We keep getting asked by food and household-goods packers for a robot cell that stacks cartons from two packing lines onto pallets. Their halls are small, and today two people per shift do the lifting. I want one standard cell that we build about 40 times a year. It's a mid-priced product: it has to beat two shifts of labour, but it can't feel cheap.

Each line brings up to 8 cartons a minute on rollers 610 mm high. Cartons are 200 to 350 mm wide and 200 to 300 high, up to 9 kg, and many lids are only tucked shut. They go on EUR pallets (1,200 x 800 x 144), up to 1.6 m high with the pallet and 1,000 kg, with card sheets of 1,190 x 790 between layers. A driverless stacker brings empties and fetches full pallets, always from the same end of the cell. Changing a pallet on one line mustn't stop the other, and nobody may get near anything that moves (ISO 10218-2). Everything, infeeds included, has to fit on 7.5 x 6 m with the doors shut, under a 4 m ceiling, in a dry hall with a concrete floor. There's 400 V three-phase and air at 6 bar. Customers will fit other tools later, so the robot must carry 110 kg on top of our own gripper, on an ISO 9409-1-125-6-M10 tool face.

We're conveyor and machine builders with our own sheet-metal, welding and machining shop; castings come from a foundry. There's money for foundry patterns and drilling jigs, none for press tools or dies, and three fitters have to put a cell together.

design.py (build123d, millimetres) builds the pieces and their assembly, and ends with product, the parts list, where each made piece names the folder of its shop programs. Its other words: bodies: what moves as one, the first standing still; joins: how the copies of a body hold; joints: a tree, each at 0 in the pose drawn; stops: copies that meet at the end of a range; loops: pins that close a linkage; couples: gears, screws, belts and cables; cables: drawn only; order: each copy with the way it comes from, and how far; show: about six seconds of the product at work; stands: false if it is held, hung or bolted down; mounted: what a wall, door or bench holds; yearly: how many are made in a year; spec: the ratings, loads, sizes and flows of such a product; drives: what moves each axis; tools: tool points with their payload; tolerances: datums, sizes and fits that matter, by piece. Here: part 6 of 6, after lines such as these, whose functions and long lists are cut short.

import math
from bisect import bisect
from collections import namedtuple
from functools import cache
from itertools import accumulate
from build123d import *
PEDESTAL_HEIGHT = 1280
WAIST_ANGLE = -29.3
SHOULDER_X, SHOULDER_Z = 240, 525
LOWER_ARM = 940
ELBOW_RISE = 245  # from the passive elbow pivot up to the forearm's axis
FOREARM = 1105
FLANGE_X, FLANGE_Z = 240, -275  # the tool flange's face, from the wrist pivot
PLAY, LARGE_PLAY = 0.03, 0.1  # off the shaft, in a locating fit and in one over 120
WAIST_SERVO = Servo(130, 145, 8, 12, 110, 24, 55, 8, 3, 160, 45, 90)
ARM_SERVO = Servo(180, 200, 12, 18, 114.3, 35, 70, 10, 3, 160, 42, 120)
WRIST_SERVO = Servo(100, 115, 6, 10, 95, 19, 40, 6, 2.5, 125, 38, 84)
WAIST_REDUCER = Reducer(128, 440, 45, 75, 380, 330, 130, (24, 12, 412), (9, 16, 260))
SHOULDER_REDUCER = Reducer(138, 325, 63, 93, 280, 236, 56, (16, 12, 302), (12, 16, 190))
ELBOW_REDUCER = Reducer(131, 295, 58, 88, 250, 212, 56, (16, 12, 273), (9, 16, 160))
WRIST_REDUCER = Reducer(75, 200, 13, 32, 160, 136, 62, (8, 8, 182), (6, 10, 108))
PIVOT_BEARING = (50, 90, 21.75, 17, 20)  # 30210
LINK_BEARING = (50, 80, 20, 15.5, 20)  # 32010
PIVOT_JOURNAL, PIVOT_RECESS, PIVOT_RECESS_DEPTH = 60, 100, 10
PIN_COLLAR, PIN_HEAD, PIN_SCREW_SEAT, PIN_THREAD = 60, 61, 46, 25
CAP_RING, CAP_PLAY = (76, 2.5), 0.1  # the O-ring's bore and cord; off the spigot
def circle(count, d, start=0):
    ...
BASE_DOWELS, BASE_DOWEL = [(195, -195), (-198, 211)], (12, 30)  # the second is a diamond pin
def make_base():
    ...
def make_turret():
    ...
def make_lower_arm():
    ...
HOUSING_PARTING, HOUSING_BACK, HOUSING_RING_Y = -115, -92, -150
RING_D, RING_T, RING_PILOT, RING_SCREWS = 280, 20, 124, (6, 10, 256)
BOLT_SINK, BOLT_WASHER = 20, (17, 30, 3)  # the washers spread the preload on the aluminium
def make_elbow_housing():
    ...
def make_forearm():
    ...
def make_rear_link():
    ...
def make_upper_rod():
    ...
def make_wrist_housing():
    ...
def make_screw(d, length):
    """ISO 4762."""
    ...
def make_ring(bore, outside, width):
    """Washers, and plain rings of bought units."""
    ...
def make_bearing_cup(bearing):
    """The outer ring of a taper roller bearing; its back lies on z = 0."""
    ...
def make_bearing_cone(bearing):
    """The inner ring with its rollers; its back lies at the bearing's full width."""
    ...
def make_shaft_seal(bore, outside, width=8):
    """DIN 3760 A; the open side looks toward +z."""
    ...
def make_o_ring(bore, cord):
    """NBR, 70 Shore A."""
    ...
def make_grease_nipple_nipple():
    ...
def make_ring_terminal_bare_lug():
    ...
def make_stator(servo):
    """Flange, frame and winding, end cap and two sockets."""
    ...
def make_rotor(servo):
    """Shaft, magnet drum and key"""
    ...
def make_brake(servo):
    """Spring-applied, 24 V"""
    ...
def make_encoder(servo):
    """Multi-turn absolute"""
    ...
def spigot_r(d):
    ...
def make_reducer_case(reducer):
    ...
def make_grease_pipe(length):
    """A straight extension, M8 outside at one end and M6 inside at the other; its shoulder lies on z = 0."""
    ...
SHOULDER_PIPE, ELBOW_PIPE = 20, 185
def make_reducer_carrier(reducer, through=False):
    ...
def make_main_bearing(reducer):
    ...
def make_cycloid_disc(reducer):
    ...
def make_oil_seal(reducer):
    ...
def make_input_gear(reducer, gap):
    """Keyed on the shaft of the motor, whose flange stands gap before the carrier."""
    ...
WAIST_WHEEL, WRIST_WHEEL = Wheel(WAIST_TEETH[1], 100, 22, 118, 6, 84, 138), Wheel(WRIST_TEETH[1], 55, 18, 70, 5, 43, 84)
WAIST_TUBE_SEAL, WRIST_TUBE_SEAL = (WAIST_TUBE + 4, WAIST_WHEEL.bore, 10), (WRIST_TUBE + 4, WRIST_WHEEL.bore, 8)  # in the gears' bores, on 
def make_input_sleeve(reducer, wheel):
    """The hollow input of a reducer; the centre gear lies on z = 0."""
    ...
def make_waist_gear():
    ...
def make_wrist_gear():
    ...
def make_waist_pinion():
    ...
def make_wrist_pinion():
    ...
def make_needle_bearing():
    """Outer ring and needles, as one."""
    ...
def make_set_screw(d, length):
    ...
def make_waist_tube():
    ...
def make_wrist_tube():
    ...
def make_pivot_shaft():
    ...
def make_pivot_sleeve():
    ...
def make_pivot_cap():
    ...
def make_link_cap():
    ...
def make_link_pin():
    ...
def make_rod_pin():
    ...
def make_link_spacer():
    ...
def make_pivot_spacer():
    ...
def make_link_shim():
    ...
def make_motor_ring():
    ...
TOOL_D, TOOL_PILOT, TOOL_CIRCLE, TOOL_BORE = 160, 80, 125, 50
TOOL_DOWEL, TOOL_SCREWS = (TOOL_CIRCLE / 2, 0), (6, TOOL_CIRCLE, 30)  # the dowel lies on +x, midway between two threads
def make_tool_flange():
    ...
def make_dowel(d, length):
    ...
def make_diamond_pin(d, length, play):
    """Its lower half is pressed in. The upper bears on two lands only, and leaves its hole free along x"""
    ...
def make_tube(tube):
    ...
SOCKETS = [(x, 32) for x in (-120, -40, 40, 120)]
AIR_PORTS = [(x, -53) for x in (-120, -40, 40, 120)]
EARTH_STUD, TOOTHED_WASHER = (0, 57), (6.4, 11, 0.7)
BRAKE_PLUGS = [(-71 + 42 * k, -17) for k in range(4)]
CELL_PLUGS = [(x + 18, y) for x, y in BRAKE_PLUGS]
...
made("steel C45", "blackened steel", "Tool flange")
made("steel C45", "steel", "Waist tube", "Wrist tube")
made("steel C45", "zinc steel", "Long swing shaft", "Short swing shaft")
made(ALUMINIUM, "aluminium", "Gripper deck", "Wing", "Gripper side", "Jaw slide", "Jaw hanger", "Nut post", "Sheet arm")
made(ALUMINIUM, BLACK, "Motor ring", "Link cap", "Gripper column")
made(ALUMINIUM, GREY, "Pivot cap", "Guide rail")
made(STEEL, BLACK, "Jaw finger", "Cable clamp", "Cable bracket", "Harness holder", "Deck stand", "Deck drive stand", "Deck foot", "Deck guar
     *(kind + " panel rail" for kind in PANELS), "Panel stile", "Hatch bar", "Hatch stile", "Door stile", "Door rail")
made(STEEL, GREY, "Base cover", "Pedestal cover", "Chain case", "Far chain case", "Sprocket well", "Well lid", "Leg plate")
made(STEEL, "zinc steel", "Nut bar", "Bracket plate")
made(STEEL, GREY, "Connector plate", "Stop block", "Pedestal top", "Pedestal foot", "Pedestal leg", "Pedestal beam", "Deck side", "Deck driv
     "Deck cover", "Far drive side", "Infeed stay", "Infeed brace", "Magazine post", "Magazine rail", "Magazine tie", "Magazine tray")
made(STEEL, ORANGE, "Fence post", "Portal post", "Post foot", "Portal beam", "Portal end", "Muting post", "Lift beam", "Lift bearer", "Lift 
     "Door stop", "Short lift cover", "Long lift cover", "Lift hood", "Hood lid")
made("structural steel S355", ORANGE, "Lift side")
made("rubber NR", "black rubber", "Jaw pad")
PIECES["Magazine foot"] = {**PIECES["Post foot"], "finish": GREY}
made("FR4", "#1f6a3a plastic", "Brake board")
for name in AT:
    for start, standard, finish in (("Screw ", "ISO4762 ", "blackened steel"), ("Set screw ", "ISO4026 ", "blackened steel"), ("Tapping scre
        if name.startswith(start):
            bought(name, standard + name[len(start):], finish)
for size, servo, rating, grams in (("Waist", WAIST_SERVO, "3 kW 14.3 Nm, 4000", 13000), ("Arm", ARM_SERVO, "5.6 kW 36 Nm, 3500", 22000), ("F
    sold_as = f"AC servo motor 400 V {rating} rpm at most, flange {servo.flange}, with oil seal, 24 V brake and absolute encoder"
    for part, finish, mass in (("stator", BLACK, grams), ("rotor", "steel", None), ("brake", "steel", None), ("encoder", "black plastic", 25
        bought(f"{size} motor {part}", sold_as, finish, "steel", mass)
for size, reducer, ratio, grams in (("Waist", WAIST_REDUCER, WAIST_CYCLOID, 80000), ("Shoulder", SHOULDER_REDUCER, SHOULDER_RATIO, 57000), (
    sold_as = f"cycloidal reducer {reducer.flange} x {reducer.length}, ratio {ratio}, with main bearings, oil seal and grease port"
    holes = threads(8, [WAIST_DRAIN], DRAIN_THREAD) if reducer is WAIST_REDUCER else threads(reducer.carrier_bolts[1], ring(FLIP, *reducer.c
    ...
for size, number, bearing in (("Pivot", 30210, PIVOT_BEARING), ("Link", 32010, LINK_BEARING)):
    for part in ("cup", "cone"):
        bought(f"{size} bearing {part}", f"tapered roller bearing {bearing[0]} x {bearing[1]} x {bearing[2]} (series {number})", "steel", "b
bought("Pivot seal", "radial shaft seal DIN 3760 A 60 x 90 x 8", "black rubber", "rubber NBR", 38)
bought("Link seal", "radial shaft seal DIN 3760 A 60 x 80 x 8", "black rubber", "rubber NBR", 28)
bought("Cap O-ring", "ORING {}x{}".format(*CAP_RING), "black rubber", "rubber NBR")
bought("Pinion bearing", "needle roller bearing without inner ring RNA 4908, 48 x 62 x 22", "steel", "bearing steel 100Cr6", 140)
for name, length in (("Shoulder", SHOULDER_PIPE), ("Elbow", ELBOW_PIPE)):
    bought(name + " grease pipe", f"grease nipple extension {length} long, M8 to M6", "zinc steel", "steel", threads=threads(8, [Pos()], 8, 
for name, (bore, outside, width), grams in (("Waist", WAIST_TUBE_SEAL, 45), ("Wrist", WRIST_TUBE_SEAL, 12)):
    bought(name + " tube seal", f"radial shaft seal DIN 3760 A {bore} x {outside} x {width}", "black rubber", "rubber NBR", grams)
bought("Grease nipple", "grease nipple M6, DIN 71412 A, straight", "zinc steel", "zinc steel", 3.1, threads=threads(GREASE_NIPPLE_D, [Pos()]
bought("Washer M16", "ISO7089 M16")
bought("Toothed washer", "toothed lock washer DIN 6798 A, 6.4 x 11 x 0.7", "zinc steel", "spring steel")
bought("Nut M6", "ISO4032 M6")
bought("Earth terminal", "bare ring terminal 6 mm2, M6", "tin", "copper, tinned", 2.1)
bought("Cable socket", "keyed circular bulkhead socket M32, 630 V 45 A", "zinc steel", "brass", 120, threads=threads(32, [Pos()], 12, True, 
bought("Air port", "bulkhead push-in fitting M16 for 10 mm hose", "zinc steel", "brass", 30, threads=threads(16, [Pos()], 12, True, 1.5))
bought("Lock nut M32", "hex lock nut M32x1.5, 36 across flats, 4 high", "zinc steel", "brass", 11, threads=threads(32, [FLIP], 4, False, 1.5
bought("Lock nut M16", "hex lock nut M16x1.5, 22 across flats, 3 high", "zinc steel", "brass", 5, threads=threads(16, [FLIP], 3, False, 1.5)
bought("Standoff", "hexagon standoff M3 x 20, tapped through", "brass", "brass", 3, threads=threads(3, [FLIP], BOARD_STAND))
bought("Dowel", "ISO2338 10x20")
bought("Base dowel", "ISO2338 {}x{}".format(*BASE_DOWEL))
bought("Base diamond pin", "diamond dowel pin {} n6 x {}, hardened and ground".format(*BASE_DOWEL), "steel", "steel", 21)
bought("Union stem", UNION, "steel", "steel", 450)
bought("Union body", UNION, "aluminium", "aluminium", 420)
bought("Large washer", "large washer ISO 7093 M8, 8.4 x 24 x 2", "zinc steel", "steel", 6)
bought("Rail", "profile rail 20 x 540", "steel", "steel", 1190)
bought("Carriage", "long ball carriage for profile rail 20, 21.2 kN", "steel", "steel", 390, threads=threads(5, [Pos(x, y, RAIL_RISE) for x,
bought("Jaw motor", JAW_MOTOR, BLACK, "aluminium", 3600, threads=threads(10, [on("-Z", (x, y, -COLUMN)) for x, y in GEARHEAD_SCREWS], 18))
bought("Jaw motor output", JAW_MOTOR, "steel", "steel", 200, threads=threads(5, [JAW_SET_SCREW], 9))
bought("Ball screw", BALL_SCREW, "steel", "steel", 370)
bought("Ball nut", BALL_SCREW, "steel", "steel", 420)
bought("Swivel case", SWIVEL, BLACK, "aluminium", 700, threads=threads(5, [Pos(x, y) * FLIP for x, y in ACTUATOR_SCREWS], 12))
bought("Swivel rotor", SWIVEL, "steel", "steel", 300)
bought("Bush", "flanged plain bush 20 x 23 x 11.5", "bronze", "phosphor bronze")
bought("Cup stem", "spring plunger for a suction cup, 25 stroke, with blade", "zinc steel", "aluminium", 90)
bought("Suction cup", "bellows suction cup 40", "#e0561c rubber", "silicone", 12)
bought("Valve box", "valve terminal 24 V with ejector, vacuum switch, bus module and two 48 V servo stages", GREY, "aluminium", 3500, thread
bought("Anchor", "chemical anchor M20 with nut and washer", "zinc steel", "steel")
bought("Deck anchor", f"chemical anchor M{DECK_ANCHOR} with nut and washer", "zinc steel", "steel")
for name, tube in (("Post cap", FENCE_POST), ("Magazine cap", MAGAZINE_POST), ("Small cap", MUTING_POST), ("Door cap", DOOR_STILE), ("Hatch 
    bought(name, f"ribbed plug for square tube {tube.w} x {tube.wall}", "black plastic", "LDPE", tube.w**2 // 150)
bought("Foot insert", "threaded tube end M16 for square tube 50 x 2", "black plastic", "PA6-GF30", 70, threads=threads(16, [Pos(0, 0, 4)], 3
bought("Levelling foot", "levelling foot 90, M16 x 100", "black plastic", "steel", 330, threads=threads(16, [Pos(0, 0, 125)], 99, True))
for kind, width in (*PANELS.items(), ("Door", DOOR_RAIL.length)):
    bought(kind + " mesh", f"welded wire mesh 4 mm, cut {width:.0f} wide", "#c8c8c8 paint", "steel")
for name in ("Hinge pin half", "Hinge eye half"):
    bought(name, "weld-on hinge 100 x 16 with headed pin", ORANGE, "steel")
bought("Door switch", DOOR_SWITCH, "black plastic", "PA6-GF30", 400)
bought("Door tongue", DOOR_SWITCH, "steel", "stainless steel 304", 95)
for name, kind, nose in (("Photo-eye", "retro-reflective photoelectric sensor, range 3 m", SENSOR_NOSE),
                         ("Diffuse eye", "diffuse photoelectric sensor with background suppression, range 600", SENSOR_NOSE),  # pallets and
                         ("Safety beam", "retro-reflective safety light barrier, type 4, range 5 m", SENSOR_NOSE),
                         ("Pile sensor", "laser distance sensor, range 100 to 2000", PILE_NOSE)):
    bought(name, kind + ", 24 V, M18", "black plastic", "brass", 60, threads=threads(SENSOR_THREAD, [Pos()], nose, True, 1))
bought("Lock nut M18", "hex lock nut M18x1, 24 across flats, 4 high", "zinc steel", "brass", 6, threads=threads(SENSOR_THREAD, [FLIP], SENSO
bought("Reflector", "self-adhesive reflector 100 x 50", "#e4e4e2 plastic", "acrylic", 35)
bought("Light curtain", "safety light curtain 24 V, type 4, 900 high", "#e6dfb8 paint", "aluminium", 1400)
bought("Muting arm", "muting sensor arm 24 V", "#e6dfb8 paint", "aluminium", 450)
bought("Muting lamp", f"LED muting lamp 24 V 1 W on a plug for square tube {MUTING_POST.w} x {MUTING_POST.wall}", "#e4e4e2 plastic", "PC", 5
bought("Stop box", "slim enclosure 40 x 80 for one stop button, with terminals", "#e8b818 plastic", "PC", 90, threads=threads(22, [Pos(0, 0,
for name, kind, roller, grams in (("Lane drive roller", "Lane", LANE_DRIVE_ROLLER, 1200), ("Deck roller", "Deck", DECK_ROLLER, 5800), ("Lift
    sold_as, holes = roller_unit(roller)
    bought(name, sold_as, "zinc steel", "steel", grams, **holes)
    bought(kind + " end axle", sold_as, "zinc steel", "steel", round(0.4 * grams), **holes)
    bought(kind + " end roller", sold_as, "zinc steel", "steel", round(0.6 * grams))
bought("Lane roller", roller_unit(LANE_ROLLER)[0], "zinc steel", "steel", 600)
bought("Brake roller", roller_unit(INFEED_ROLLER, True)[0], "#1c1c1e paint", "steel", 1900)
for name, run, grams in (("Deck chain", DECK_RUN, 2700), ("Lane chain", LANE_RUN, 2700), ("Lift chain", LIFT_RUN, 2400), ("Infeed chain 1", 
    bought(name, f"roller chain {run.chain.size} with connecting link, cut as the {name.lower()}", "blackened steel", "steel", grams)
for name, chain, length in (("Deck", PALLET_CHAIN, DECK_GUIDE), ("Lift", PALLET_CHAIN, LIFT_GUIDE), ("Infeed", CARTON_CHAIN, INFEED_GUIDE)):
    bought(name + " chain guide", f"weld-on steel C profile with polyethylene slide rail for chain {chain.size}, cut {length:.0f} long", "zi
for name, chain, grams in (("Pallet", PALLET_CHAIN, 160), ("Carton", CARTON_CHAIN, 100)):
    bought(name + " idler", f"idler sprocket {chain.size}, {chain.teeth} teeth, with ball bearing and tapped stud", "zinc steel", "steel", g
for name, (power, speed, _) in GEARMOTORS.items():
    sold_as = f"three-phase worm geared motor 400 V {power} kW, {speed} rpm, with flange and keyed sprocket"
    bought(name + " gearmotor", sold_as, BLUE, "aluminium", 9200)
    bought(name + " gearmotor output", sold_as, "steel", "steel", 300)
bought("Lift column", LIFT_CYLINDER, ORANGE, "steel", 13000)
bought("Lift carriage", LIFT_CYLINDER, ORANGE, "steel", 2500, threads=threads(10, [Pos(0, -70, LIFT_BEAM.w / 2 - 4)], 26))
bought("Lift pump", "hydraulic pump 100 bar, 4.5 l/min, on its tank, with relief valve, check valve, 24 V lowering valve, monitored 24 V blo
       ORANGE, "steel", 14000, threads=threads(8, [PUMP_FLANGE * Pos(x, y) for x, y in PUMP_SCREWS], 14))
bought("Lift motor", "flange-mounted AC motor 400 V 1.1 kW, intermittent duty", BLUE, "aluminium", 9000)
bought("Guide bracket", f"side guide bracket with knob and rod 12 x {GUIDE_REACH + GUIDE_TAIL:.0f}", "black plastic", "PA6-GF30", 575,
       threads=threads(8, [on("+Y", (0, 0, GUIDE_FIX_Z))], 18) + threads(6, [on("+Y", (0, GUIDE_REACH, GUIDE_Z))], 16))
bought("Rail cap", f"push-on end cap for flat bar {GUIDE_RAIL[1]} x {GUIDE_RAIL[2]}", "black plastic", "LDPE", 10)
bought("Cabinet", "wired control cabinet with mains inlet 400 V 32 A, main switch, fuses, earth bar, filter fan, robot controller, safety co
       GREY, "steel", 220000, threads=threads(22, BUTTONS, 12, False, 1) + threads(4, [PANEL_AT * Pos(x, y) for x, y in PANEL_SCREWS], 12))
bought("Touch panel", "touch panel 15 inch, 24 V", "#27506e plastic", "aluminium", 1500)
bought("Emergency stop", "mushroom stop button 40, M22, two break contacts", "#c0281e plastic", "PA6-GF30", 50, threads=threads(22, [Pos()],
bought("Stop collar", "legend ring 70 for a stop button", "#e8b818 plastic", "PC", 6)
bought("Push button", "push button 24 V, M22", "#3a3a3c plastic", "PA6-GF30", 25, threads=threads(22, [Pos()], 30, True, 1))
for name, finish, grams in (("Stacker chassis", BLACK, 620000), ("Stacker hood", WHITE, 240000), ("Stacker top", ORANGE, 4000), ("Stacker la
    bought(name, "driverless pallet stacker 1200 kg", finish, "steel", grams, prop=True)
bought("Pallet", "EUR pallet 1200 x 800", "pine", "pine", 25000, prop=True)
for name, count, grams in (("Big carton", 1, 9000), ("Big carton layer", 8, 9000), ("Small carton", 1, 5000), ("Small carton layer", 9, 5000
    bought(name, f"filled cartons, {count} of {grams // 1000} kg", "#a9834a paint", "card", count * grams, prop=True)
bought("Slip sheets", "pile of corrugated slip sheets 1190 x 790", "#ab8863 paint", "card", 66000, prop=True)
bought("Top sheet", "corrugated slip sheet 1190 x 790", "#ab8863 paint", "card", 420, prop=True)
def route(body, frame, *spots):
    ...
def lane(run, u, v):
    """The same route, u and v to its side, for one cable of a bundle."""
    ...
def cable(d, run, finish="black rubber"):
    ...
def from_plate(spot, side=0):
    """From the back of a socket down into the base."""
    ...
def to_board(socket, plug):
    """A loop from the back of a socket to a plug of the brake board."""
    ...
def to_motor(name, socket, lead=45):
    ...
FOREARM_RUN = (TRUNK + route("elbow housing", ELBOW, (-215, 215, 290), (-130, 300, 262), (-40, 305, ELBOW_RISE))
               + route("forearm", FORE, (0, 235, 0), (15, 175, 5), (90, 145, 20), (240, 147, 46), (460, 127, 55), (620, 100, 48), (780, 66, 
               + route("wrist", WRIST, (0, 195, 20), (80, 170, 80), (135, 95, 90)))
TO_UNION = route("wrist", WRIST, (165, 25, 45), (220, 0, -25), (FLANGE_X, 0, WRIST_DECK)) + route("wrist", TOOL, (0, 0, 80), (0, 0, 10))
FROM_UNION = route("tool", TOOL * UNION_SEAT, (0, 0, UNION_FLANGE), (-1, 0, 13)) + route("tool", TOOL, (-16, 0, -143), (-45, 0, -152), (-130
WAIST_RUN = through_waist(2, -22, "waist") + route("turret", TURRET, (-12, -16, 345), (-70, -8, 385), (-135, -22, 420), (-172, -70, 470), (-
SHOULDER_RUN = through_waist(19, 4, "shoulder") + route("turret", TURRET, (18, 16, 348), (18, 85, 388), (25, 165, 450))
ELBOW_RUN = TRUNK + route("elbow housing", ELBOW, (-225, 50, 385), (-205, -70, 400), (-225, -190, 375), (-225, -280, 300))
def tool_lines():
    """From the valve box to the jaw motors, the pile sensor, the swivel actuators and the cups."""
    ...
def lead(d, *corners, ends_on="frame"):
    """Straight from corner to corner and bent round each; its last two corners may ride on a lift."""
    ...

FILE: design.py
MAINS_LEAD, POWER_LEAD, SIGNAL_LEAD, LINK_LEAD, OIL_PIPE = 16, 8, 6, 4, 8
SWITCH_GLAND = (TONGUE_X, 30, TONGUE_Z - SWITCH_HIGH / 2)
SIDE_ENTRY, BACK_ENTRY = CABINET[1] / 2 + ENTRY_RISE, CABINET_X + CABINET[0] + ENTRY_RISE
SIDE_GLANDS, CROSSING_X = [CABINET_X + ENTRY_X - 31 + 9 * k for k in range(10)], -1372  # the leads cross a line under the end of its deck


def from_side(d, side, gland, floor, *ends):
    """Out of the cabinet's side wall, under the fence, over the floor and up to the end."""
    x, wall = SIDE_GLANDS[gland], SIDE_ENTRY
    spots = [(x, wall, GLAND_Z), (x, wall + 62, GLAND_Z), (x, wall + 172, d / 2), (x, floor[0][1], d / 2), *((x, y, d / 2) for x, y in floor)]
    return lead(d, *((x, side * y, z) for x, y, z in spots), *ends)


def from_back(d, side, floor, *ends, **more):
    back, y = BACK_ENTRY, floor[0][1]
    spots = [(back, y, GLAND_Z), (back + 70, y, GLAND_Z), (back + 180, y, d / 2), *((x, y, d / 2) for x, y in floor)]
    return lead(d, *((x, side * y, z) for x, y, z in spots), *ends, **more)


def field_leads(name, side):
    """To one line's light curtains, low beams, muting arms and lamp, door switch, stop buttons, eyes, motors, valves and end switches."""
    def ends(piece, *local):
        return sorted((point(place, *local) for place in AT[piece] if place.position.Y * side > 0), key=lambda spot: (abs(spot[1]) > LINE_Y, spot[0]))

    curtains, arms = ends("Light curtain", 14, 0, FIX_Z[0] - 50), [(x, y, z - 17) for x, y, z in ends("Muting arm", 45, 0, BAR / 2)]
    eyes, behind = ends("Diffuse eye", 0, 0, SENSOR_TAIL), ends("Diffuse eye", 0, 0, SENSOR_TAIL + 60)
    leads = [lead(SIGNAL_LEAD, (arms[0][0], side * SIDE_ENTRY, GLAND_Z), (*arms[0][:2], GLAND_Z), arms[0])]
    leads += [from_side(SIGNAL_LEAD, side, k, [(end[0], 745 + 40 * k)], end) for k, end in enumerate(curtains[1::-1])]
    leads += [from_side(POWER_LEAD, side, 2 + k, [(end[0], 815 + 16 * k)], end) for k, end in enumerate(ends("Deck gearmotor", -240, -62, 72))]
    outer = [([eye, end], abs(eye[1])) for eye, end in zip(behind[:-3:-1], eyes[:-3:-1])]
    outer += [([end], y) for end, y in zip((*curtains[2:], arms[1], ends("Door switch", *SWITCH_GLAND)[-1]), (2290, 2320, 2457, 2520))]
    for k, (last, y) in enumerate(outer):
        x = CROSSING_X + SIGNAL_LEAD * k
        leads.append(from_side(SIGNAL_LEAD, side, 4 + k, [(x, 840 - SIGNAL_LEAD * k), (x, y), (last[0][0], y)], *last))
    for coil, row in zip(VALVE_COILS, (456, 449)):
        x, y, z = point(Pos(LIFT_PUMP[0], side * LIFT_PUMP[1]), *coil)
        leads.append(from_back(SIGNAL_LEAD, side, [(x, row)], (x, side * row, z + 60), (x, y, z + 60), (x, y, z)))
    for (x, y, z), tail, back in zip(curtains, ends("Safety beam", 0, 0, SENSOR_TAIL), ends("Safety beam", 0, 0, SENSOR_TAIL + 25)):  # each beam is cascaded from the curtain above it
        leads.append(lead(LINK_LEAD, (x + 10, y, z), (x + 10, y, BEAM_Z + 140), (*back[:2], BEAM_Z + 60), back, tail))
    (x, y, z), (lamp,) = curtains[-1], ends("Muting lamp", 0, 0, -14)
    leads.append(lead(LINK_LEAD, (x + 10, y - side * 7, z), (x + 10, y - side * 7, MUTING_BOTTOM - 30), (lamp[0], y - side * 7, MUTING_BOTTOM - 30), (*lamp[:2], MUTING_BOTTOM - 30), lamp))
    (x, y, z), inside, _ = sorted(ends("Stop box", 0, -11, STOP_BOX_ENTRY), key=lambda spot: abs(spot[1]))
    leads += [from_back(SIGNAL_LEAD, side, [(x + 50, 7), (x + 50, abs(y))], (x, y, 100), (x, y, z)),
              from_back(SIGNAL_LEAD, side, [(1000, 75), (1000, 2500), (inside[0], 2500)], (*inside[:2], 100), inside),
              lead(SIGNAL_LEAD, *ends("Stop box", 0, 0, 10)[1:])]  # through the post to the button outside
    (x, y, z), = ends("Lift motor", -66, -35 * side, 80)
    leads.append(from_back(POWER_LEAD, side, [(x, 440)], (x, side * 440, z), (x, y, z)))
    column = (LIFT_X + LIFT_COLUMN[0], side * (LIFT_Y - LIFT_COLUMN[1] - RAM_HOUSING[1]), 80)
    for k, (x, y, z) in enumerate((*ends("Lift gearmotor", -240, 0, 134), *ends("Photo-eye", 0, 0, SENSOR_TAIL), column)):  # those that ride on the lift are coiled cords
        turn, row, riser = -780 + 10 * k, 575 - 10 * k, 635
        leads.append(from_back(SIGNAL_LEAD if k else POWER_LEAD, side, [(turn, 425 - 10 * k), (turn, row), (x, row), (x, riser + 10 * (not k))], (x, side * (riser + 10 * (not k)), z), (x, y, z), ends_on=name + " lift" if k < 3 else "frame"))
    infeed = [(POWER_LEAD, [end]) for end in ends("Infeed gearmotor", -282, 32 * side, 76)] + [(SIGNAL_LEAD, last) for last in zip(behind[:2], eyes[:2])]
    for k, (d, last) in enumerate(sorted(infeed, key=lambda entry: entry[1][0][0])):
        x, y, _ = last[0]
        leads.append(from_back(d, side, [(x, 60 - 15 * k), (x, abs(y))], *last))
    return leads


def oil_pipes(side):
    """From a lift's pump to its four columns."""
    (x, y), (back, port), floor = LIFT_PUMP, COLUMN_PORT, OIL_PIPE / 2
    (rear, front), (inner, outer) = [LIFT_X + way * (LIFT_COLUMN[0] - 36) for way in (-1, 1)], [LIFT_Y + way * (LIFT_COLUMN[1] + back) for way in (-1, 1)]
    out = lambda dx: [(x + dx, y + 85, port), (x + dx, inner, port)]
    into = lambda at, column: [(at, outer - 100, floor), (at, outer, port), (column, outer, port)]
    runs = [out(-40) + [(rear, inner, port)],
            out(-15) + [(x - 15, inner + 110, floor)] + into(x - 15, rear),
            out(10) + [(x + 10, inner + 110, floor), (x + 10, inner + 275, floor), (front - 90, inner + 275, floor)] + into(front - 90, front),
            out(35) + [(x + 155, inner, floor), (front - 180, inner, floor), (front - 80, inner, port), (front, inner, port)]]
    return [{**lead(OIL_PIPE, *((px, side * py, pz) for px, py, pz in run)), "finish": "zinc steel"} for run in runs]


END_SWITCH = point(AT["Door switch"][2], *SWITCH_GLAND)
MAINS_DUCT = (BACK_ENTRY + 100, 240)  # in the floor behind the cabinet

# Supply rails, all from the cabinet, those of the arm through the four sockets of the connector plate.
# Stop buttons, door switches, and the inner curtains with their low beams make the drives brake under power; then the brakes fall, the contactors drop and the lifts' valves shut.
# A door unlocks once all stands still and the blocking valves report shut.
# Each pallet station is a lock with a zone of its own. Its outer curtain and beams stop that line's deck, lane and lift, and end the muting of its inner curtain.
# While they are broken or bridged, the safety controller bars the arm from all within 1650 of that inner curtain, and stops it if it is there.
# The stacker asks by radio: the zone stops, the arm leaves the barred room, the outer curtain and beams are bridged, the inner ones guard, and the arm works on at the other line; they change back once it reports clear.
# The inner curtain is muted for a pallet only while the outer one guards. An entry that was not asked for is reset at the cabinet.
#   400 V, 32 A: servo stages. Waist 3 kW (1.5 mm2, 10 mm cable), shoulder and elbow 5.6 kW (4 mm2, 14 mm), flange 1.5 kW (1.5 mm2, 10 mm).
#   24 V, 5 A: brakes, one output and one pair in each motor cable; on the brake board a diode and a Zener diode across each let it fall quickly.
#   5 V, 1 A: encoders, a 7 mm screened cable to each; the 3.6 V cell on the brake board keeps their turn counts, by a lead to each of the four sockets.
#   48 V, 20 A and 24 V, 2 A with the bus: tool cable, through the rotary union to the valve box, whose stages feed the jaw motors, their brakes and encoders;
#     its bus module reads the vacuum switch and, by a 6 mm lead, the pile sensor.
#   400 V, 16 A: a motor switch and a contactor to each conveyor and pump motor, and a reversing pair to each lift's gearmotor; 8 mm leads.
#   24 V, 10 A: safety controller; two channels and a 6 mm lead to each stop button, curtain, muting arm and door switch with its locking coil; low beams and muting lamps
#     are cascaded from their curtains by 4 mm leads. A safe output and a 6 mm lead to each lowering valve and each blocking valve, and an input for the latter's position switch.
#   24 V, 4 A: controller, each diffuse eye and the end switches of one column of each lift.
#   Earth: a core in each motor's cable or lead earths the casting or frame that the motor is bolted to; another ends on the stud of the connector plate.
#   Oil, 100 bar: a pipe from each lift's pump to each of its columns.
#   Air, 6 bar: from the cabinet's lockable dump valve by hose to the valve box, whose valves and ejector feed the swivel actuators and the cups.
# The cabinet's mains feed, 5 x 6 mm2, rises from a floor duct. The four trunk cables and the air hose from the cabinet to the connector plate are the installer's, and are left out
CABLES = [
    cable(10, from_plate(SOCKETS[3], 5) + lane(WAIST_RUN, -5, 0) + to_motor("waist", 14, 35)),
    cable(7, from_plate(SOCKETS[3], -5) + lane(WAIST_RUN, 5, 0) + to_motor("waist", -14, 35)),
    cable(14, from_plate(SOCKETS[0], -3) + lane(SHOULDER_RUN, 5, 0) + to_motor("shoulder", 14)),
    cable(7, from_plate(SOCKETS[0], 8) + lane(SHOULDER_RUN, -7, 0) + to_motor("shoulder", -14)),
    cable(14, from_plate(SOCKETS[2], 3) + lane(ELBOW_RUN, -9, 8) + to_motor("elbow", 14)),
    cable(7, from_plate(SOCKETS[2], -8) + lane(ELBOW_RUN, -14, -4) + to_motor("elbow", -14)),
    cable(10, from_plate(SOCKETS[1], 6) + lane(FOREARM_RUN, 5, 11) + to_motor("flange", 14)),
    cable(7, from_plate(SOCKETS[1], -7) + lane(FOREARM_RUN, 13, 3) + to_motor("flange", -14)),
    cable(10, from_plate((SOCKETS[1][0], SOCKETS[1][1] + 8)) + lane(FOREARM_RUN, -4, -9) + lane(TO_UNION, -6, 0)),
    cable(10, lane(FROM_UNION, -6, 0)),
    cable(10, route("frame", CONNECTORS, (*AIR_PORTS[1], -12), (*AIR_PORTS[1], -45)) + lane(FOREARM_RUN, 7, -8) + lane(TO_UNION, 6, 0), "blue plastic"),
    cable(10, lane(FROM_UNION, 6, 0), "blue plastic"),
    *(cable(4, to_board(socket, plug)) for socket, plug in zip(SOCKETS, BRAKE_PLUGS)),
    *(cable(3, to_board((x + 6, y - 2), plug)) for (x, y), plug in zip(SOCKETS, CELL_PLUGS)),
    cable(4, route("frame", CONNECTORS, (SOCKETS[1][0] + 7, SOCKETS[1][1] + 7, -12), (-36, 42, -36), (-54, 52, -34), (-50, EARTH_STUD[1], -12), (-32, EARTH_STUD[1], -5), (-18, EARTH_STUD[1], -3.5)), "#9ab82a plastic"),
    *tool_lines(),
    *oil_pipes(-1),
    *oil_pipes(1),
    *field_leads("near", -1),
    *field_leads("far", 1),
    from_back(SIGNAL_LEAD, 1, [(END_SWITCH[0], 0), END_SWITCH[:2]], END_SWITCH),
    lead(MAINS_LEAD, (*MAINS_DUCT, 0), (*MAINS_DUCT, GLAND_Z), (BACK_ENTRY, MAINS_DUCT[1], GLAND_Z)),
]


def reach(x, y, z, turn=0):
    """The axes' values that bring the flange to a point, with the gripper turned against the cell."""
    out, up = math.hypot(x, y) - SHOULDER_X - FLANGE_X, z - PEDESTAL_HEIGHT - SHOULDER_Z - ELBOW_RISE - FLANGE_Z
    span, slope, waist = math.hypot(out, up), math.atan2(up, out), math.degrees(math.atan2(y, x))
    lower = slope + math.acos((LOWER_ARM**2 + span**2 - FOREARM**2) / (2 * LOWER_ARM * span))
    fore = math.atan2(up - LOWER_ARM * math.sin(lower), out - LOWER_ARM * math.cos(lower))
    return {name: round(value, 1) for name, value in (("waist", waist - WAIST_ANGLE), ("shoulder", 90 - math.degrees(lower)), ("elbow", math.degrees(fore)), ("flange", turn - waist))}


def jaws(closing):
    return {"near jaw": closing, "far jaw": closing}


def cups(swing):
    return {"rear cups": swing, "front cups": swing}


PICK, PLACE, GRIP = (1610, -INFEED_Y), (215, -1510), JAW_AT - PAD_FACE - SMALL_CARTON[1] / 2 - 1
SHOW = [
    ({**reach(*PICK, 1850), "near zone 1 drive": 600, "near zone 2 drive": 600}, 0.9), (reach(*PICK, 1240), 0.6), (jaws(GRIP), 0.3), (reach(*PICK, 2050), 0.6),
    (reach(*PLACE, 2050, -90), 0.9), (reach(*PLACE, 1680, -90), 0.5), (jaws(0), 0.3), (reach(*PLACE, 2200, -90), 0.5),
    ({**reach(MAGAZINE_X, 0, 2250, 90), **cups(SWING)}, 1.4), (reach(MAGAZINE_X, 0, 1857, 90), 0.5), (reach(MAGAZINE_X, 0, 2250, 90), 0.5), ({"waist": 0, "shoulder": 0, "elbow": 0, "flange": 0, **cups(0)}, 1),
]


def positions(zone, *spots):
    return [{"at": list(spot), "position": zone} for spot in spots]


# Where a dowel or a circle of screws goes in together with a pilot, the drawings hold their positions
DOWEL_ZONE, PILOT_ZONE, SCREW_ZONE = 0.02, 0.05, 0.3
RING_SPOTS = circle(*RING_SCREWS[::2], 30)
TOLERANCES = {
    "Tool flange": {"features": positions(DOWEL_ZONE, (*TOOL_DOWEL, 3), (TOOL_PILOT / 2, 0, 3))},
    "Gripper column": {"features": positions(DOWEL_ZONE, (*TOOL_DOWEL, -3), (spigot_r(TOOL_PILOT), 0, 3))},
    "Elbow housing": {"features": positions(PILOT_ZONE, (RING_PILOT / 2, HOUSING_RING_Y + 3, ELBOW_RISE)) + positions(SCREW_ZONE, *((x, HOUSING_RING_Y + 3, ELBOW_RISE + z) for x, z in RING_SPOTS))},
    "Motor ring": {"features": positions(PILOT_ZONE, (spigot_r(RING_PILOT), 0, -3)) + positions(SCREW_ZONE, *((x, y, 3) for x, y in RING_SPOTS))},
}


if __name__ == "__main__":
    assembly = Compound(children=[
        *[p * make_pedestal_foot() for p in AT["Pedestal foot"]],  # Pedestal foot
        *[p * make_anchor(20, FOOT_T) for p in AT["Anchor"]],  # Anchor
        *[p * make_tube(PEDESTAL_LEG) for p in AT["Pedestal leg"]],  # Pedestal leg
        *[p * make_tube(PEDESTAL_BEAM) for p in AT["Pedestal beam"]],  # Pedestal beam
        *[p * make_pedestal_top() for p in AT["Pedestal top"]],  # Pedestal top
        *[p * make_dowel(*BASE_DOWEL) for p in AT["Base dowel"]],  # Base dowel
        *[p * make_diamond_pin(*BASE_DOWEL, LARGE_PLAY) for p in AT["Base diamond pin"]],  # Base diamond pin
        *[p * make_base() for p in AT["Base"]],  # Base
        *[p * make_harness_holder() for p in AT["Harness holder"]],  # Harness holder
        *[p * make_screw(20, 55) for p in AT["Screw M20x55"]],  # Screw M20x55
        *[p * make_stop_block() for p in AT["Stop block"]],  # Stop block
        *[p * make_screw(16, 45) for p in AT["Screw M16x45"]],  # Screw M16x45
        *[p * make_connector_plate() for p in AT["Connector plate"]],  # Connector plate
        *[p * make_socket(32, 34, 26, 20) for p in AT["Cable socket"]],  # Cable socket
        *[p * make_nut(32, 36, 4) for p in AT["Lock nut M32"]],  # Lock nut M32
        *[p * make_socket(16, 16, 22, 10) for p in AT["Air port"]],  # Air port
        *[p * make_nut(16, 22, 3) for p in AT["Lock nut M16"]],  # Lock nut M16
        *[p * make_screw(6, 12) for p in AT["Screw M6x12"]],  # Screw M6x12
        *[p * make_ring(*TOOTHED_WASHER) for p in AT["Toothed washer"]],  # Toothed washer
        *[p * make_ring_terminal_bare_lug() for p in AT["Earth terminal"]],  # Earth terminal
        *[p * make_nut(6, 10, 5.2) for p in AT["Nut M6"]],  # Nut M6
        *[p * make_standoff() for p in AT["Standoff"]],  # Standoff
        *[p * make_screw(3, 8) for p in AT["Screw M3x8"]],  # Screw M3x8
        *[p * make_brake_board() for p in AT["Brake board"]],  # Brake board
        *[p * make_base_cover() for p in AT["Base cover"]],  # Base cover
        *[p * make_pedestal_cover() for p in AT["Pedestal cover"]],  # Pedestal cover
        *[p * make_reducer_case(WAIST_REDUCER) for p in AT["Waist reducer case"]],  # Waist reducer case
        *[p * make_reducer_carrier(WAIST_REDUCER, True) for p in AT["Waist reducer carrier"]],  # Waist reducer carrier
        *[p * make_main_bearing(WAIST_REDUCER) for p in AT["Waist main bearing"]],  # Waist main bearing
        *[p * make_cycloid_disc(WAIST_REDUCER) for p in AT["Waist cycloid disc"]],  # Waist cycloid disc
        *[p * make_oil_seal(WAIST_REDUCER) for p in AT["Waist oil seal"]],  # Waist oil seal
        *[p * make_input_sleeve(WAIST_REDUCER, WAIST_WHEEL) for p in AT["Waist input sleeve"]],  # Waist input sleeve
        *[p * make_screw(12, 50) for p in AT["Screw M12x50"]],  # Screw M12x50
        *[p * make_waist_gear() for p in AT["Waist gear"]],  # Waist gear
        *[p * make_screw(6, 30) for p in AT["Screw M6x30"]],  # Screw M6x30
        *[p * make_shaft_seal(*WAIST_TUBE_SEAL) for p in AT["Waist tube seal"]],  # Waist tube seal
        *[p * make_turret() for p in AT["Turret"]],  # Turret
        *[p * make_waist_tube() for p in AT["Waist tube"]],  # Waist tube
        *[p * make_grease_nipple_nipple() for p in AT["Grease nipple"]],  # Grease nipple
        *[p * make_set_screw(8, 10) for p in AT["Set screw M8x10"]],  # Set screw M8x10
        *[p * make_set_screw(6, 8) for p in AT["Set screw M6x8"]],  # Set screw M6x8
        *[p * make_screw(16, 150) for p in AT["Screw M16x150"]],  # Screw M16x150
        *[p * make_stator(WAIST_SERVO) for p in AT["Waist motor stator"]],  # Waist motor stator
        *[p * make_rotor(WAIST_SERVO) for p in AT["Waist motor rotor"]],  # Waist motor rotor
        *[p * make_brake(WAIST_SERVO) for p in AT["Waist motor brake"]],  # Waist motor brake
        *[p * make_encoder(WAIST_SERVO) for p in AT["Waist motor encoder"]],  # Waist motor encoder
        *[p * make_waist_pinion() for p in AT["Waist pinion"]],  # Waist pinion
        *[p * make_set_screw(5, 6) for p in AT["Set screw M5x6"]],  # Set screw M5x6
        *[p * make_screw(8, 25) for p in AT["Screw M8x25"]],  # Screw M8x25
        *[p * make_lower_arm() for p in AT["Lower arm"]],  # Lower arm
        *[p * make_reducer_case(SHOULDER_REDUCER) for p in AT["Shoulder reducer case"]],  # Shoulder reducer case
        *[p * make_reducer_carrier(SHOULDER_REDUCER) for p in AT["Shoulder reducer carrier"]],  # Shoulder reducer carrier
        *[p * make_main_bearing(SHOULDER_REDUCER) for p in AT["Shoulder main bearing"]],  # Shoulder main bearing
        *[p * make_cycloid_disc(SHOULDER_REDUCER) for p in AT["Shoulder cycloid disc"]],  # Shoulder cycloid disc
        *[p * make_oil_seal(SHOULDER_REDUCER) for p in AT["Shoulder oil seal"]],  # Shoulder oil seal
        *[p * make_screw(16, 55) for p in AT["Screw M16x55"]],  # Screw M16x55
        *[p * make_stator(ARM_SERVO) for p in AT["Arm motor stator"]],  # Arm motor stator
        *[p * make_rotor(ARM_SERVO) for p in AT["Arm motor rotor"]],  # Arm motor rotor
        *[p * make_brake(ARM_SERVO) for p in AT["Arm motor brake"]],  # Arm motor brake
        *[p * make_encoder(ARM_SERVO) for p in AT["Arm motor encoder"]],  # Arm motor encoder
        *[p * make_input_gear(SHOULDER_REDUCER, SHOULDER_GAP) for p in AT["Shoulder input gear"]],  # Shoulder input gear
        *[p * make_set_screw(5, 5) for p in AT["Set screw M5x5"]],  # Set screw M5x5
        *[p * make_screw(12, 35) for p in AT["Screw M12x35"]],  # Screw M12x35
        *[p * make_elbow_housing() for p in AT["Elbow housing"]],  # Elbow housing
        *[p * make_bearing_cup(PIVOT_BEARING) for p in AT["Pivot bearing cup"]],  # Pivot bearing cup
        *[p * make_bearing_cone(PIVOT_BEARING) for p in AT["Pivot bearing cone"]],  # Pivot bearing cone
        *[p * make_pivot_spacer() for p in AT["Pivot spacer"]],  # Pivot spacer
        *[p * make_shaft_seal(PIVOT_JOURNAL, PIVOT_BEARING[1]) for p in AT["Pivot seal"]],  # Pivot seal
        *[p * make_pivot_shaft() for p in AT["Pivot shaft"]],  # Pivot shaft
        *[p * make_screw(6, 16) for p in AT["Screw M6x16"]],  # Screw M6x16
        *[p * make_pivot_sleeve() for p in AT["Pivot sleeve"]],  # Pivot sleeve
        *[p * make_screw(16, 40) for p in AT["Screw M16x40"]],  # Screw M16x40
        *[p * make_pivot_cap() for p in AT["Pivot cap"]],  # Pivot cap
        *[p * make_forearm() for p in AT["Forearm"]],  # Forearm
        *[p * make_reducer_case(ELBOW_REDUCER) for p in AT["Elbow reducer case"]],  # Elbow reducer case
        *[p * make_reducer_carrier(ELBOW_REDUCER) for p in AT["Elbow reducer carrier"]],  # Elbow reducer carrier
        *[p * make_main_bearing(ELBOW_REDUCER) for p in AT["Elbow main bearing"]],  # Elbow main bearing
        *[p * make_cycloid_disc(ELBOW_REDUCER) for p in AT["Elbow cycloid disc"]],  # Elbow cycloid disc
        *[p * make_oil_seal(ELBOW_REDUCER) for p in AT["Elbow oil seal"]],  # Elbow oil seal
        *[p * make_ring(*BOLT_WASHER) for p in AT["Washer M16"]],  # Washer M16
        *[p * make_screw(16, 60) for p in AT["Screw M16x60"]],  # Screw M16x60
        *[p * make_motor_ring() for p in AT["Motor ring"]],  # Motor ring
        *[p * make_screw(10, 25) for p in AT["Screw M10x25"]],  # Screw M10x25
        *[p * make_input_gear(ELBOW_REDUCER, ELBOW_GAP) for p in AT["Elbow input gear"]],  # Elbow input gear
        *[p * make_cable_bracket() for p in AT["Cable bracket"]],  # Cable bracket
        *[p * make_screw(8, 20) for p in AT["Screw M8x20"]],  # Screw M8x20
        *[p * make_wrist_housing() for p in AT["Wrist housing"]],  # Wrist housing

        *[p * make_wrist_tube() for p in AT["Wrist tube"]],  # Wrist tube
        *[p * make_reducer_case(WRIST_REDUCER) for p in AT["Flange reducer case"]],  # Flange reducer case
        *[p * make_reducer_carrier(WRIST_REDUCER) for p in AT["Flange reducer carrier"]],  # Flange reducer carrier
        *[p * make_main_bearing(WRIST_REDUCER) for p in AT["Flange main bearing"]],  # Flange main bearing
        *[p * make_cycloid_disc(WRIST_REDUCER) for p in AT["Flange cycloid disc"]],  # Flange cycloid disc
        *[p * make_oil_seal(WRIST_REDUCER) for p in AT["Flange oil seal"]],  # Flange oil seal
        *[p * make_input_sleeve(WRIST_REDUCER, WRIST_WHEEL) for p in AT["Flange input sleeve"]],  # Flange input sleeve
        *[p * make_wrist_gear() for p in AT["Wrist gear"]],  # Wrist gear
        *[p * make_screw(5, 25) for p in AT["Screw M5x25"]],  # Screw M5x25
        *[p * make_shaft_seal(*WRIST_TUBE_SEAL) for p in AT["Wrist tube seal"]],  # Wrist tube seal
        *[p * make_screw(8, 35) for p in AT["Screw M8x35"]],  # Screw M8x35
        *[p * make_tool_flange() for p in AT["Tool flange"]],  # Tool flange
        *[p * make_screw(10, 40) for p in AT["Screw M10x40"]],  # Screw M10x40
        *[p * make_stator(WRIST_SERVO) for p in AT["Flange motor stator"]],  # Flange motor stator
        *[p * make_rotor(WRIST_SERVO) for p in AT["Flange motor rotor"]],  # Flange motor rotor
        *[p * make_brake(WRIST_SERVO) for p in AT["Flange motor brake"]],  # Flange motor brake
        *[p * make_encoder(WRIST_SERVO) for p in AT["Flange motor encoder"]],  # Flange motor encoder
        *[p * make_wrist_pinion() for p in AT["Wrist pinion"]],  # Wrist pinion
        *[p * make_screw(6, 20) for p in AT["Screw M6x20"]],  # Screw M6x20
        *[p * make_rear_link() for p in AT["Rear link"]],  # Rear link
        *[p * make_bearing_cup(LINK_BEARING) for p in AT["Link bearing cup"]],  # Link bearing cup
        *[p * make_bearing_cone(LINK_BEARING) for p in AT["Link bearing cone"]],  # Link bearing cone
        *[p * make_link_shim() for p in AT["Link shim"]],  # Link shim
        *[p * make_shaft_seal(PIN_COLLAR, LINK_BEARING[1]) for p in AT["Link seal"]],  # Link seal
        *[p * make_link_spacer() for p in AT["Link spacer"]],  # Link spacer
        *[p * make_link_pin() for p in AT["Link pin"]],  # Link pin
        *[p * make_rod_pin() for p in AT["Rod pin"]],  # Rod pin
        *[p * make_needle_bearing() for p in AT["Pinion bearing"]],  # Pinion bearing
        *[p * make_set_screw(16, 16) for p in AT["Set screw M16x16"]],  # Set screw M16x16
        *[p * make_grease_pipe(SHOULDER_PIPE) for p in AT["Shoulder grease pipe"]],  # Shoulder grease pipe
        *[p * make_grease_pipe(ELBOW_PIPE) for p in AT["Elbow grease pipe"]],  # Elbow grease pipe
        *[p * make_union_stem() for p in AT["Union stem"]],  # Union stem
        *[p * make_union_body() for p in AT["Union body"]],  # Union body
        *[p * make_screw(4, 12) for p in AT["Screw M4x12"]],  # Screw M4x12
        *[p * make_screw(16, 110) for p in AT["Screw M16x110"]],  # Screw M16x110
        *[p * make_link_cap() for p in AT["Link cap"]],  # Link cap
        *[p * make_o_ring(*CAP_RING) for p in AT["Cap O-ring"]],  # Cap O-ring
        *[p * make_upper_rod() for p in AT["Upper rod"]],  # Upper rod
        *[p * make_cable_clamp() for p in AT["Cable clamp"]],  # Cable clamp
        *[p * make_dowel(10, 20) for p in AT["Dowel"]],  # Dowel
        *[p * make_gripper_column() for p in AT["Gripper column"]],  # Gripper column
        *[p * make_gripper_deck() for p in AT["Gripper deck"]],  # Gripper deck
        *[p * make_screw(10, 130) for p in AT["Screw M10x130"]],  # Screw M10x130
        *[p * make_rail() for p in AT["Rail"]],  # Rail
        *[p * make_screw(5, 20) for p in AT["Screw M5x20"]],  # Screw M5x20
        *[p * make_carriage() for p in AT["Carriage"]],  # Carriage
        *[p * make_jaw_hanger() for p in AT["Jaw hanger"]],  # Jaw hanger
        *[p * make_jaw_slide() for p in AT["Jaw slide"]],  # Jaw slide
        *[p * make_screw(8, 30) for p in AT["Screw M8x30"]],  # Screw M8x30
        *[p * make_jaw_finger() for p in AT["Jaw finger"]],  # Jaw finger
        *[p * make_jaw_pad() for p in AT["Jaw pad"]],  # Jaw pad
        *[p * make_nut_post() for p in AT["Nut post"]],  # Nut post
        *[p * make_jaw_motor() for p in AT["Jaw motor"]],  # Jaw motor
        *[p * make_jaw_motor_output() for p in AT["Jaw motor output"]],  # Jaw motor output
        *[p * make_ball_screw() for p in AT["Ball screw"]],  # Ball screw
        *[p * make_ball_nut() for p in AT["Ball nut"]],  # Ball nut
        *[p * make_set_screw(5, 8) for p in AT["Set screw M5x8"]],  # Set screw M5x8
        *[p * make_screw(10, 30) for p in AT["Screw M10x30"]],  # Screw M10x30
        *[p * make_photo_eye(PILE_NOSE) for p in AT["Pile sensor"]],  # Pile sensor
        *[p * make_gripper_side() for p in AT["Gripper side"]],  # Gripper side
        *[p * make_valve_box() for p in AT["Valve box"]],  # Valve box
        *[p * make_wing() for p in AT["Wing"]],  # Wing
        *[p * make_bush() for p in AT["Bush"]],  # Bush
        *[p * make_screw(6, 25) for p in AT["Screw M6x25"]],  # Screw M6x25
        *[p * make_swivel_case() for p in AT["Swivel case"]],  # Swivel case
        *[p * make_swivel_rotor() for p in AT["Swivel rotor"]],  # Swivel rotor
        *[p * make_long_swing_shaft() for p in AT["Long swing shaft"]],  # Long swing shaft
        *[p * make_sheet_arm() for p in AT["Sheet arm"]],  # Sheet arm
        *[p * make_cup_stem() for p in AT["Cup stem"]],  # Cup stem
        *[p * make_screw(5, 16) for p in AT["Screw M5x16"]],  # Screw M5x16
        *[p * make_suction_cup() for p in AT["Suction cup"]],  # Suction cup
        *[p * make_ring(8.4, 24, 2) for p in AT["Large washer"]],  # Large washer
        *[p * make_screw(8, 16) for p in AT["Screw M8x16"]],  # Screw M8x16
        *[p * make_short_swing_shaft() for p in AT["Short swing shaft"]],  # Short swing shaft
        *[p * make_post_foot() for p in AT["Magazine foot"]],  # Magazine foot
        *[p * make_tube(MAGAZINE_POST) for p in AT["Magazine post"]],  # Magazine post
        *[p * make_tube(MAGAZINE_RAIL) for p in AT["Magazine rail"]],  # Magazine rail
        *[p * make_tube(MAGAZINE_TIE) for p in AT["Magazine tie"]],  # Magazine tie
        *[p * make_magazine_tray() for p in AT["Magazine tray"]],  # Magazine tray
        *[p * make_corner_guide() for p in AT["Corner guide"]],  # Corner guide
        *[p * make_tube_cap(MAGAZINE_POST.w, 2) for p in AT["Magazine cap"]],  # Magazine cap
        *[p * make_sheet_stack() for p in AT["Slip sheets"]],  # Slip sheets
        *[p * make_deck_stand() for p in AT["Deck stand"]],  # Deck stand
        *[p * make_deck_foot() for p in AT["Deck foot"]],  # Deck foot
        *[p * make_anchor(DECK_ANCHOR, DECK_FOOT[2]) for p in AT["Deck anchor"]],  # Deck anchor
        *[p * make_set_screw(12, JACK_LENGTH) for p in AT["Set screw M12x25"]],  # Set screw M12x25
        *[p * make_tube(DECK_TIE) for p in AT["Deck tie"]],  # Deck tie
        *[p * make_lane_rail() for p in AT["Lane rail"]],  # Lane rail
        *[p * make_deck_drive_stand() for p in AT["Deck drive stand"]],  # Deck drive stand
        *[p * make_chain_guide(PALLET_CHAIN, DECK_GUIDE) for p in AT["Deck chain guide"]],  # Deck chain guide
        *[p * make_roller(LANE_ROLLER) for p in AT["Lane roller"]],  # Lane roller
        *[p * make_roller(LANE_DRIVE_ROLLER) for p in AT["Lane drive roller"]],  # Lane drive roller
        *[p * make_roller_axle(LANE_DRIVE_ROLLER) for p in AT["Lane end axle"]],  # Lane end axle
        *[p * make_roller_shell(LANE_DRIVE_ROLLER) for p in AT["Lane end roller"]],  # Lane end roller
        *[p * make_gearmotor() for p in AT["Deck gearmotor"]],  # Deck gearmotor
        *[p * make_gearmotor_output(PALLET_CHAIN, STAND_T) for p in AT["Deck gearmotor output"]],  # Deck gearmotor output
        *[p * make_nut_bar() for p in AT["Nut bar"]],  # Nut bar
        *[p * make_idler(PALLET_CHAIN) for p in AT["Pallet idler"]],  # Pallet idler
        *[p * make_photo_eye() for p in AT["Photo-eye"]],  # Photo-eye
        *[p * make_photo_eye() for p in AT["Diffuse eye"]],  # Diffuse eye
        *[p * make_photo_eye() for p in AT["Safety beam"]],  # Safety beam
        *[p * make_nut(*SENSOR_NUT) for p in AT["Lock nut M18"]],  # Lock nut M18
        *[p * make_eye_lug() for p in AT["Eye lug"]],  # Eye lug
        *[p * make_deck_drive_side() for p in AT["Deck drive side"]],  # Deck drive side
        *[p * make_screw(8, 12) for p in AT["Screw M8x12"]],  # Screw M8x12
        *[p * make_roller(DECK_ROLLER) for p in AT["Deck roller"]],  # Deck roller
        *[p * make_roller_axle(DECK_ROLLER) for p in AT["Deck end axle"]],  # Deck end axle
        *[p * make_roller_shell(DECK_ROLLER) for p in AT["Deck end roller"]],  # Deck end roller
        *[p * make_chain(DECK_RUN) for p in AT["Deck chain"]],  # Deck chain
        *[p * make_chain(LANE_RUN) for p in AT["Lane chain"]],  # Lane chain
        *[p * make_deck_guard() for p in AT["Deck guard"]],  # Deck guard
        *[p * make_deck_cover() for p in AT["Deck cover"]],  # Deck cover
        *[p * make_deck_side() for p in AT["Deck side"]],  # Deck side
        *[p * make_tube(LIFT_BEAM) for p in AT["Lift beam"]],  # Lift beam
        *[p * make_lift_column() for p in AT["Lift column"]],  # Lift column
        *[p * make_lift_carriage() for p in AT["Lift carriage"]],  # Lift carriage
        *[p * make_lift_side() for p in AT["Lift side"]],  # Lift side
        *[p * make_lift_drive_side() for p in AT["Lift drive side"]],  # Lift drive side
        *[p * make_tube(LIFT_BEARER) for p in AT["Lift bearer"]],  # Lift bearer
        *[p * make_chain_guide(PALLET_CHAIN, LIFT_GUIDE) for p in AT["Lift chain guide"]],  # Lift chain guide
        *[p * make_pallet_stop() for p in AT["Pallet stop"]],  # Pallet stop
        *[p * make_gearmotor() for p in AT["Lift gearmotor"]],  # Lift gearmotor
        *[p * make_gearmotor_output(PALLET_CHAIN, LIFT_DRIVE_T) for p in AT["Lift gearmotor output"]],  # Lift gearmotor output
        *[p * make_roller(LIFT_ROLLER) for p in AT["Lift roller"]],  # Lift roller
        *[p * make_roller_axle(LIFT_ROLLER) for p in AT["Lift end axle"]],  # Lift end axle
        *[p * make_roller_shell(LIFT_ROLLER) for p in AT["Lift end roller"]],  # Lift end roller
        *[p * make_chain(LIFT_RUN) for p in AT["Lift chain"]],  # Lift chain
        *[p * make_short_lift_cover() for p in AT["Short lift cover"]],  # Short lift cover
        *[p * make_long_lift_cover() for p in AT["Long lift cover"]],  # Long lift cover
        *[p * make_lift_hood() for p in AT["Lift hood"]],  # Lift hood
        *[p * make_hood_lid() for p in AT["Hood lid"]],  # Hood lid
        *[p * make_reflector() for p in AT["Reflector"]],  # Reflector
        *[p * make_lift_pump() for p in AT["Lift pump"]],  # Lift pump
        *[p * make_lift_motor() for p in AT["Lift motor"]],  # Lift motor
        *[p * make_post_foot() for p in AT["Post foot"]],  # Post foot
        *[p * make_tube(PORTAL_POST) for p in AT["Portal post"]],  # Portal post
        *[p * make_tube(FENCE_POST) for p in AT["Fence post"]],  # Fence post
        *[p * make_tube_cap(POST, 2) for p in AT["Post cap"]],  # Post cap
        *[p * make_light_curtain() for p in AT["Light curtain"]],  # Light curtain
        *[p * make_tapping_screw(38) for p in AT["Tapping screw 38"]],  # Tapping screw 38
        *[p * make_tube(MUTING_POST) for p in AT["Muting post"]],  # Muting post
        *[p * make_tube_cap(MUTING_POST.w, 2) for p in AT["Small cap"]],  # Small cap
        *[p * make_muting_arm() for p in AT["Muting arm"]],  # Muting arm
        *[p * make_muting_lamp() for p in AT["Muting lamp"]],  # Muting lamp
        *[p * make_tube(PANEL_RAILS["Long"]) for p in AT["Long panel rail"]],  # Long panel rail
        *[p * make_tube(PANEL_STILE) for p in AT["Panel stile"]],  # Panel stile
        *[p * make_mesh(PANELS["Long"], PANEL_BOTTOM, PANEL_TOP) for p in AT["Long mesh"]],  # Long mesh
        *[p * make_tapping_screw(19) for p in AT["Tapping screw 19"]],  # Tapping screw 19
        *[p * make_tube(PANEL_RAILS["Short"]) for p in AT["Short panel rail"]],  # Short panel rail
        *[p * make_mesh(PANELS["Short"], PANEL_BOTTOM, PANEL_TOP) for p in AT["Short mesh"]],  # Short mesh
        *[p * make_tube(PANEL_RAILS["Middle"]) for p in AT["Middle panel rail"]],  # Middle panel rail
        *[p * make_mesh(PANELS["Middle"], PANEL_BOTTOM, PANEL_TOP) for p in AT["Middle mesh"]],  # Middle mesh
        *[p * make_tube(PANEL_RAILS["End"]) for p in AT["End panel rail"]],  # End panel rail
        *[p * make_tube(HATCH_BAR) for p in AT["Hatch bar"]],  # Hatch bar
        *[p * make_tube(HATCH_STILE) for p in AT["Hatch stile"]],  # Hatch stile
        *[p * make_mesh(PANELS["End"], PANEL_BOTTOM, PANEL_TOP, hatch=True) for p in AT["End mesh"]],  # End mesh
        *[p * make_tube_cap(BAR, HATCH_BAR.wall) for p in AT["Hatch bar cap"]],  # Hatch bar cap
        *[p * make_door_stop() for p in AT["Door stop"]],  # Door stop
        *[p * make_door_switch() for p in AT["Door switch"]],  # Door switch
        *[p * make_door_tongue() for p in AT["Door tongue"]],  # Door tongue
        *[p * make_tube(DOOR_STILE) for p in AT["Door stile"]],  # Door stile
        *[p * make_tube(DOOR_RAIL) for p in AT["Door rail"]],  # Door rail
        *[p * make_mesh(DOOR_RAIL.length, *DOOR_Z, stiles=False) for p in AT["Door mesh"]],  # Door mesh
        *[p * make_hinge_half(True) for p in AT["Hinge pin half"]],  # Hinge pin half
        *[p * make_hinge_half(False) for p in AT["Hinge eye half"]],  # Hinge eye half
        *[p * make_tube(PORTAL_BEAM) for p in AT["Portal beam"]],  # Portal beam
        *[p * make_portal_end() for p in AT["Portal end"]],  # Portal end
        *[p * make_tube_cap(DOOR_BAR, DOOR_STILE.wall) for p in AT["Door cap"]],  # Door cap
        *[p * make_stop_box() for p in AT["Stop box"]],  # Stop box
        *[p * make_tube(PANEL_RAILS["Cabinet"]) for p in AT["Cabinet panel rail"]],  # Cabinet panel rail
        *[p * make_mesh(PANELS["Cabinet"], PANEL_BOTTOM, PANEL_TOP) for p in AT["Cabinet mesh"]],  # Cabinet mesh
        *[p * make_cabinet() for p in AT["Cabinet"]],  # Cabinet
        *[p * make_touch_panel() for p in AT["Touch panel"]],  # Touch panel
        *[p * make_screw(4, 16) for p in AT["Screw M4x16"]],  # Screw M4x16
        *[p * make_ring(*STOP_COLLAR) for p in AT["Stop collar"]],  # Stop collar
        *[p * make_button(40, 40) for p in AT["Emergency stop"]],  # Emergency stop
        *[p * make_button(24, 14) for p in AT["Push button"]],  # Push button
        *[p * make_infeed_side() for p in AT["Infeed side"]],  # Infeed side

        *[p * make_infeed_drive_side() for p in AT["Infeed drive side"]],  # Infeed drive side
        *[p * make_far_drive_side() for p in AT["Far drive side"]],  # Far drive side
        *[p * make_infeed_stay() for p in AT["Infeed stay"]],  # Infeed stay
        *[p * make_tube(INFEED_TIE) for p in AT["Infeed tie"]],  # Infeed tie
        *[p * make_tube(INFEED_LEG) for p in AT["Infeed leg"]],  # Infeed leg
        *[p * make_tube(INFEED_BRACE) for p in AT["Infeed brace"]],  # Infeed brace
        *[p * make_tube_cap(INFEED_LEG.w, 2, 16) for p in AT["Foot insert"]],  # Foot insert
        *[p * make_infeed_end() for p in AT["Infeed end"]],  # Infeed end
        *[p * make_levelling_foot() for p in AT["Levelling foot"]],  # Levelling foot
        *[p * make_carton_stop() for p in AT["Carton stop"]],  # Carton stop
        *[p * make_screw(6, 10) for p in AT["Screw M6x10"]],  # Screw M6x10
        *[p * make_gearmotor() for p in AT["Infeed gearmotor"]],  # Infeed gearmotor
        *[p * make_gearmotor_output(CARTON_CHAIN, INFEED_T) for p in AT["Infeed gearmotor output"]],  # Infeed gearmotor output
        *[p * make_idler(CARTON_CHAIN) for p in AT["Carton idler"]],  # Carton idler
        *[p * make_roller(INFEED_ROLLER) for p in AT["Infeed roller"]],  # Infeed roller
        *[p * make_roller(INFEED_ROLLER) for p in AT["Brake roller"]],  # Brake roller
        *[p * make_roller_axle(INFEED_ROLLER) for p in AT["Infeed end axle"]],  # Infeed end axle
        *[p * make_roller_shell(INFEED_ROLLER) for p in AT["Infeed end roller"]],  # Infeed end roller
        *[p * make_chain(INFEED_RUNS[0]) for p in AT["Infeed chain 1"]],  # Infeed chain 1
        *[p * make_chain(INFEED_RUNS[1]) for p in AT["Infeed chain 2"]],  # Infeed chain 2
        *[p * make_chain_guide(CARTON_CHAIN, INFEED_GUIDE) for p in AT["Infeed chain guide"]],  # Infeed chain guide
        *[p * make_chain_guard() for p in AT["Chain guard"]],  # Chain guard
        *[p * make_chain_case() for p in AT["Chain case"]],  # Chain case
        *[p * make_far_chain_case() for p in AT["Far chain case"]],  # Far chain case
        *[p * make_sprocket_well() for p in AT["Sprocket well"]],  # Sprocket well
        *[p * make_well_lid() for p in AT["Well lid"]],  # Well lid
        *[p * make_tapping_screw(13) for p in AT["Tapping screw 13"]],  # Tapping screw 13
        *[p * make_leg_plate() for p in AT["Leg plate"]],  # Leg plate
        *[p * make_bracket_plate() for p in AT["Bracket plate"]],  # Bracket plate
        *[p * make_rail_cap() for p in AT["Rail cap"]],  # Rail cap
        *[p * make_guide_bracket() for p in AT["Guide bracket"]],  # Guide bracket
        *[p * make_guide_rail() for p in AT["Guide rail"]],  # Guide rail
        *[p * make_pallet() for p in AT["Pallet"]],  # Pallet
        *[p * make_cartons(BIG_LAYER_CARTON, 4, 2) for p in AT["Big carton layer"]],  # Big carton layer
        *[p * make_top_sheet() for p in AT["Top sheet"]],  # Top sheet
        *[p * make_cartons(SMALL_CARTON, 3, 3) for p in AT["Small carton layer"]],  # Small carton layer
        *[p * make_cartons(SMALL_CARTON, 2, 3) for p in AT["Small carton block"]],  # Small carton block
        *[p * make_cartons(SMALL_CARTON, 1, 1) for p in AT["Small carton"]],  # Small carton
        *[p * make_cartons(BIG_CARTON, 1, 1) for p in AT["Big carton"]],  # Big carton
        *[p * make_stacker_chassis() for p in AT["Stacker chassis"]],  # Stacker chassis
        *[p * make_stacker_hood() for p in AT["Stacker hood"]],  # Stacker hood
        *[p * make_stacker_top() for p in AT["Stacker top"]],  # Stacker top
        *[p * make_stacker_lamp() for p in AT["Stacker lamp"]],  # Stacker lamp
    ])

AIR_INLET = {"of": "air", "bar": 6, "in": point(CONNECTORS, *AIR_PORTS[1], 20), "out": point(CONNECTORS, *AIR_PORTS[1], -7), "bore": 8}

product = {
    "name": "Carton palletizing cell with a four-axis robot",
    "yearly": 40,
    "pieces": PIECES,
    "bodies": BODIES,
    "joins": JOINS,
    "joints": JOINTS,  # the arm's own ranges; in the cell the controller keeps it clear of fence and stations
    "loops": LOOPS,
    "couples": COUPLES,
    "stops": STOPS,
    "drives": DRIVES,
    "tools": [{"on": "Tool flange-1", "at": point(TOOL, 0, 0, 0), "payload_kg": 110}],  # the arm's rating, taken here on top of the gripper; the jaws are for rows of 20 kg
    "cables": CABLES,
    "order": ORDER,
    "show": [{"move": move, "seconds": seconds} for move, seconds in SHOW],
    "spec": {"grams": 3_200_000, "mates": [["Tool flange-1", f"PCD {TOOL_CIRCLE}"]], "volts": 400, "flows": [AIR_INLET]},  # an estimate: 820 kg for the arm, the rest for gripper, pedestal, conveyors, fence and cabinet
    "tolerances": TOLERANCES,
    "stands": False,
    # Only the anchors of the pedestal and the pallet stations are drawn. Posts, columns, pumps and cabinet are anchored too;
    # levelling feet, the stacker and its pallet merely stand on the floor
    "mounted": MOUNTED,
}
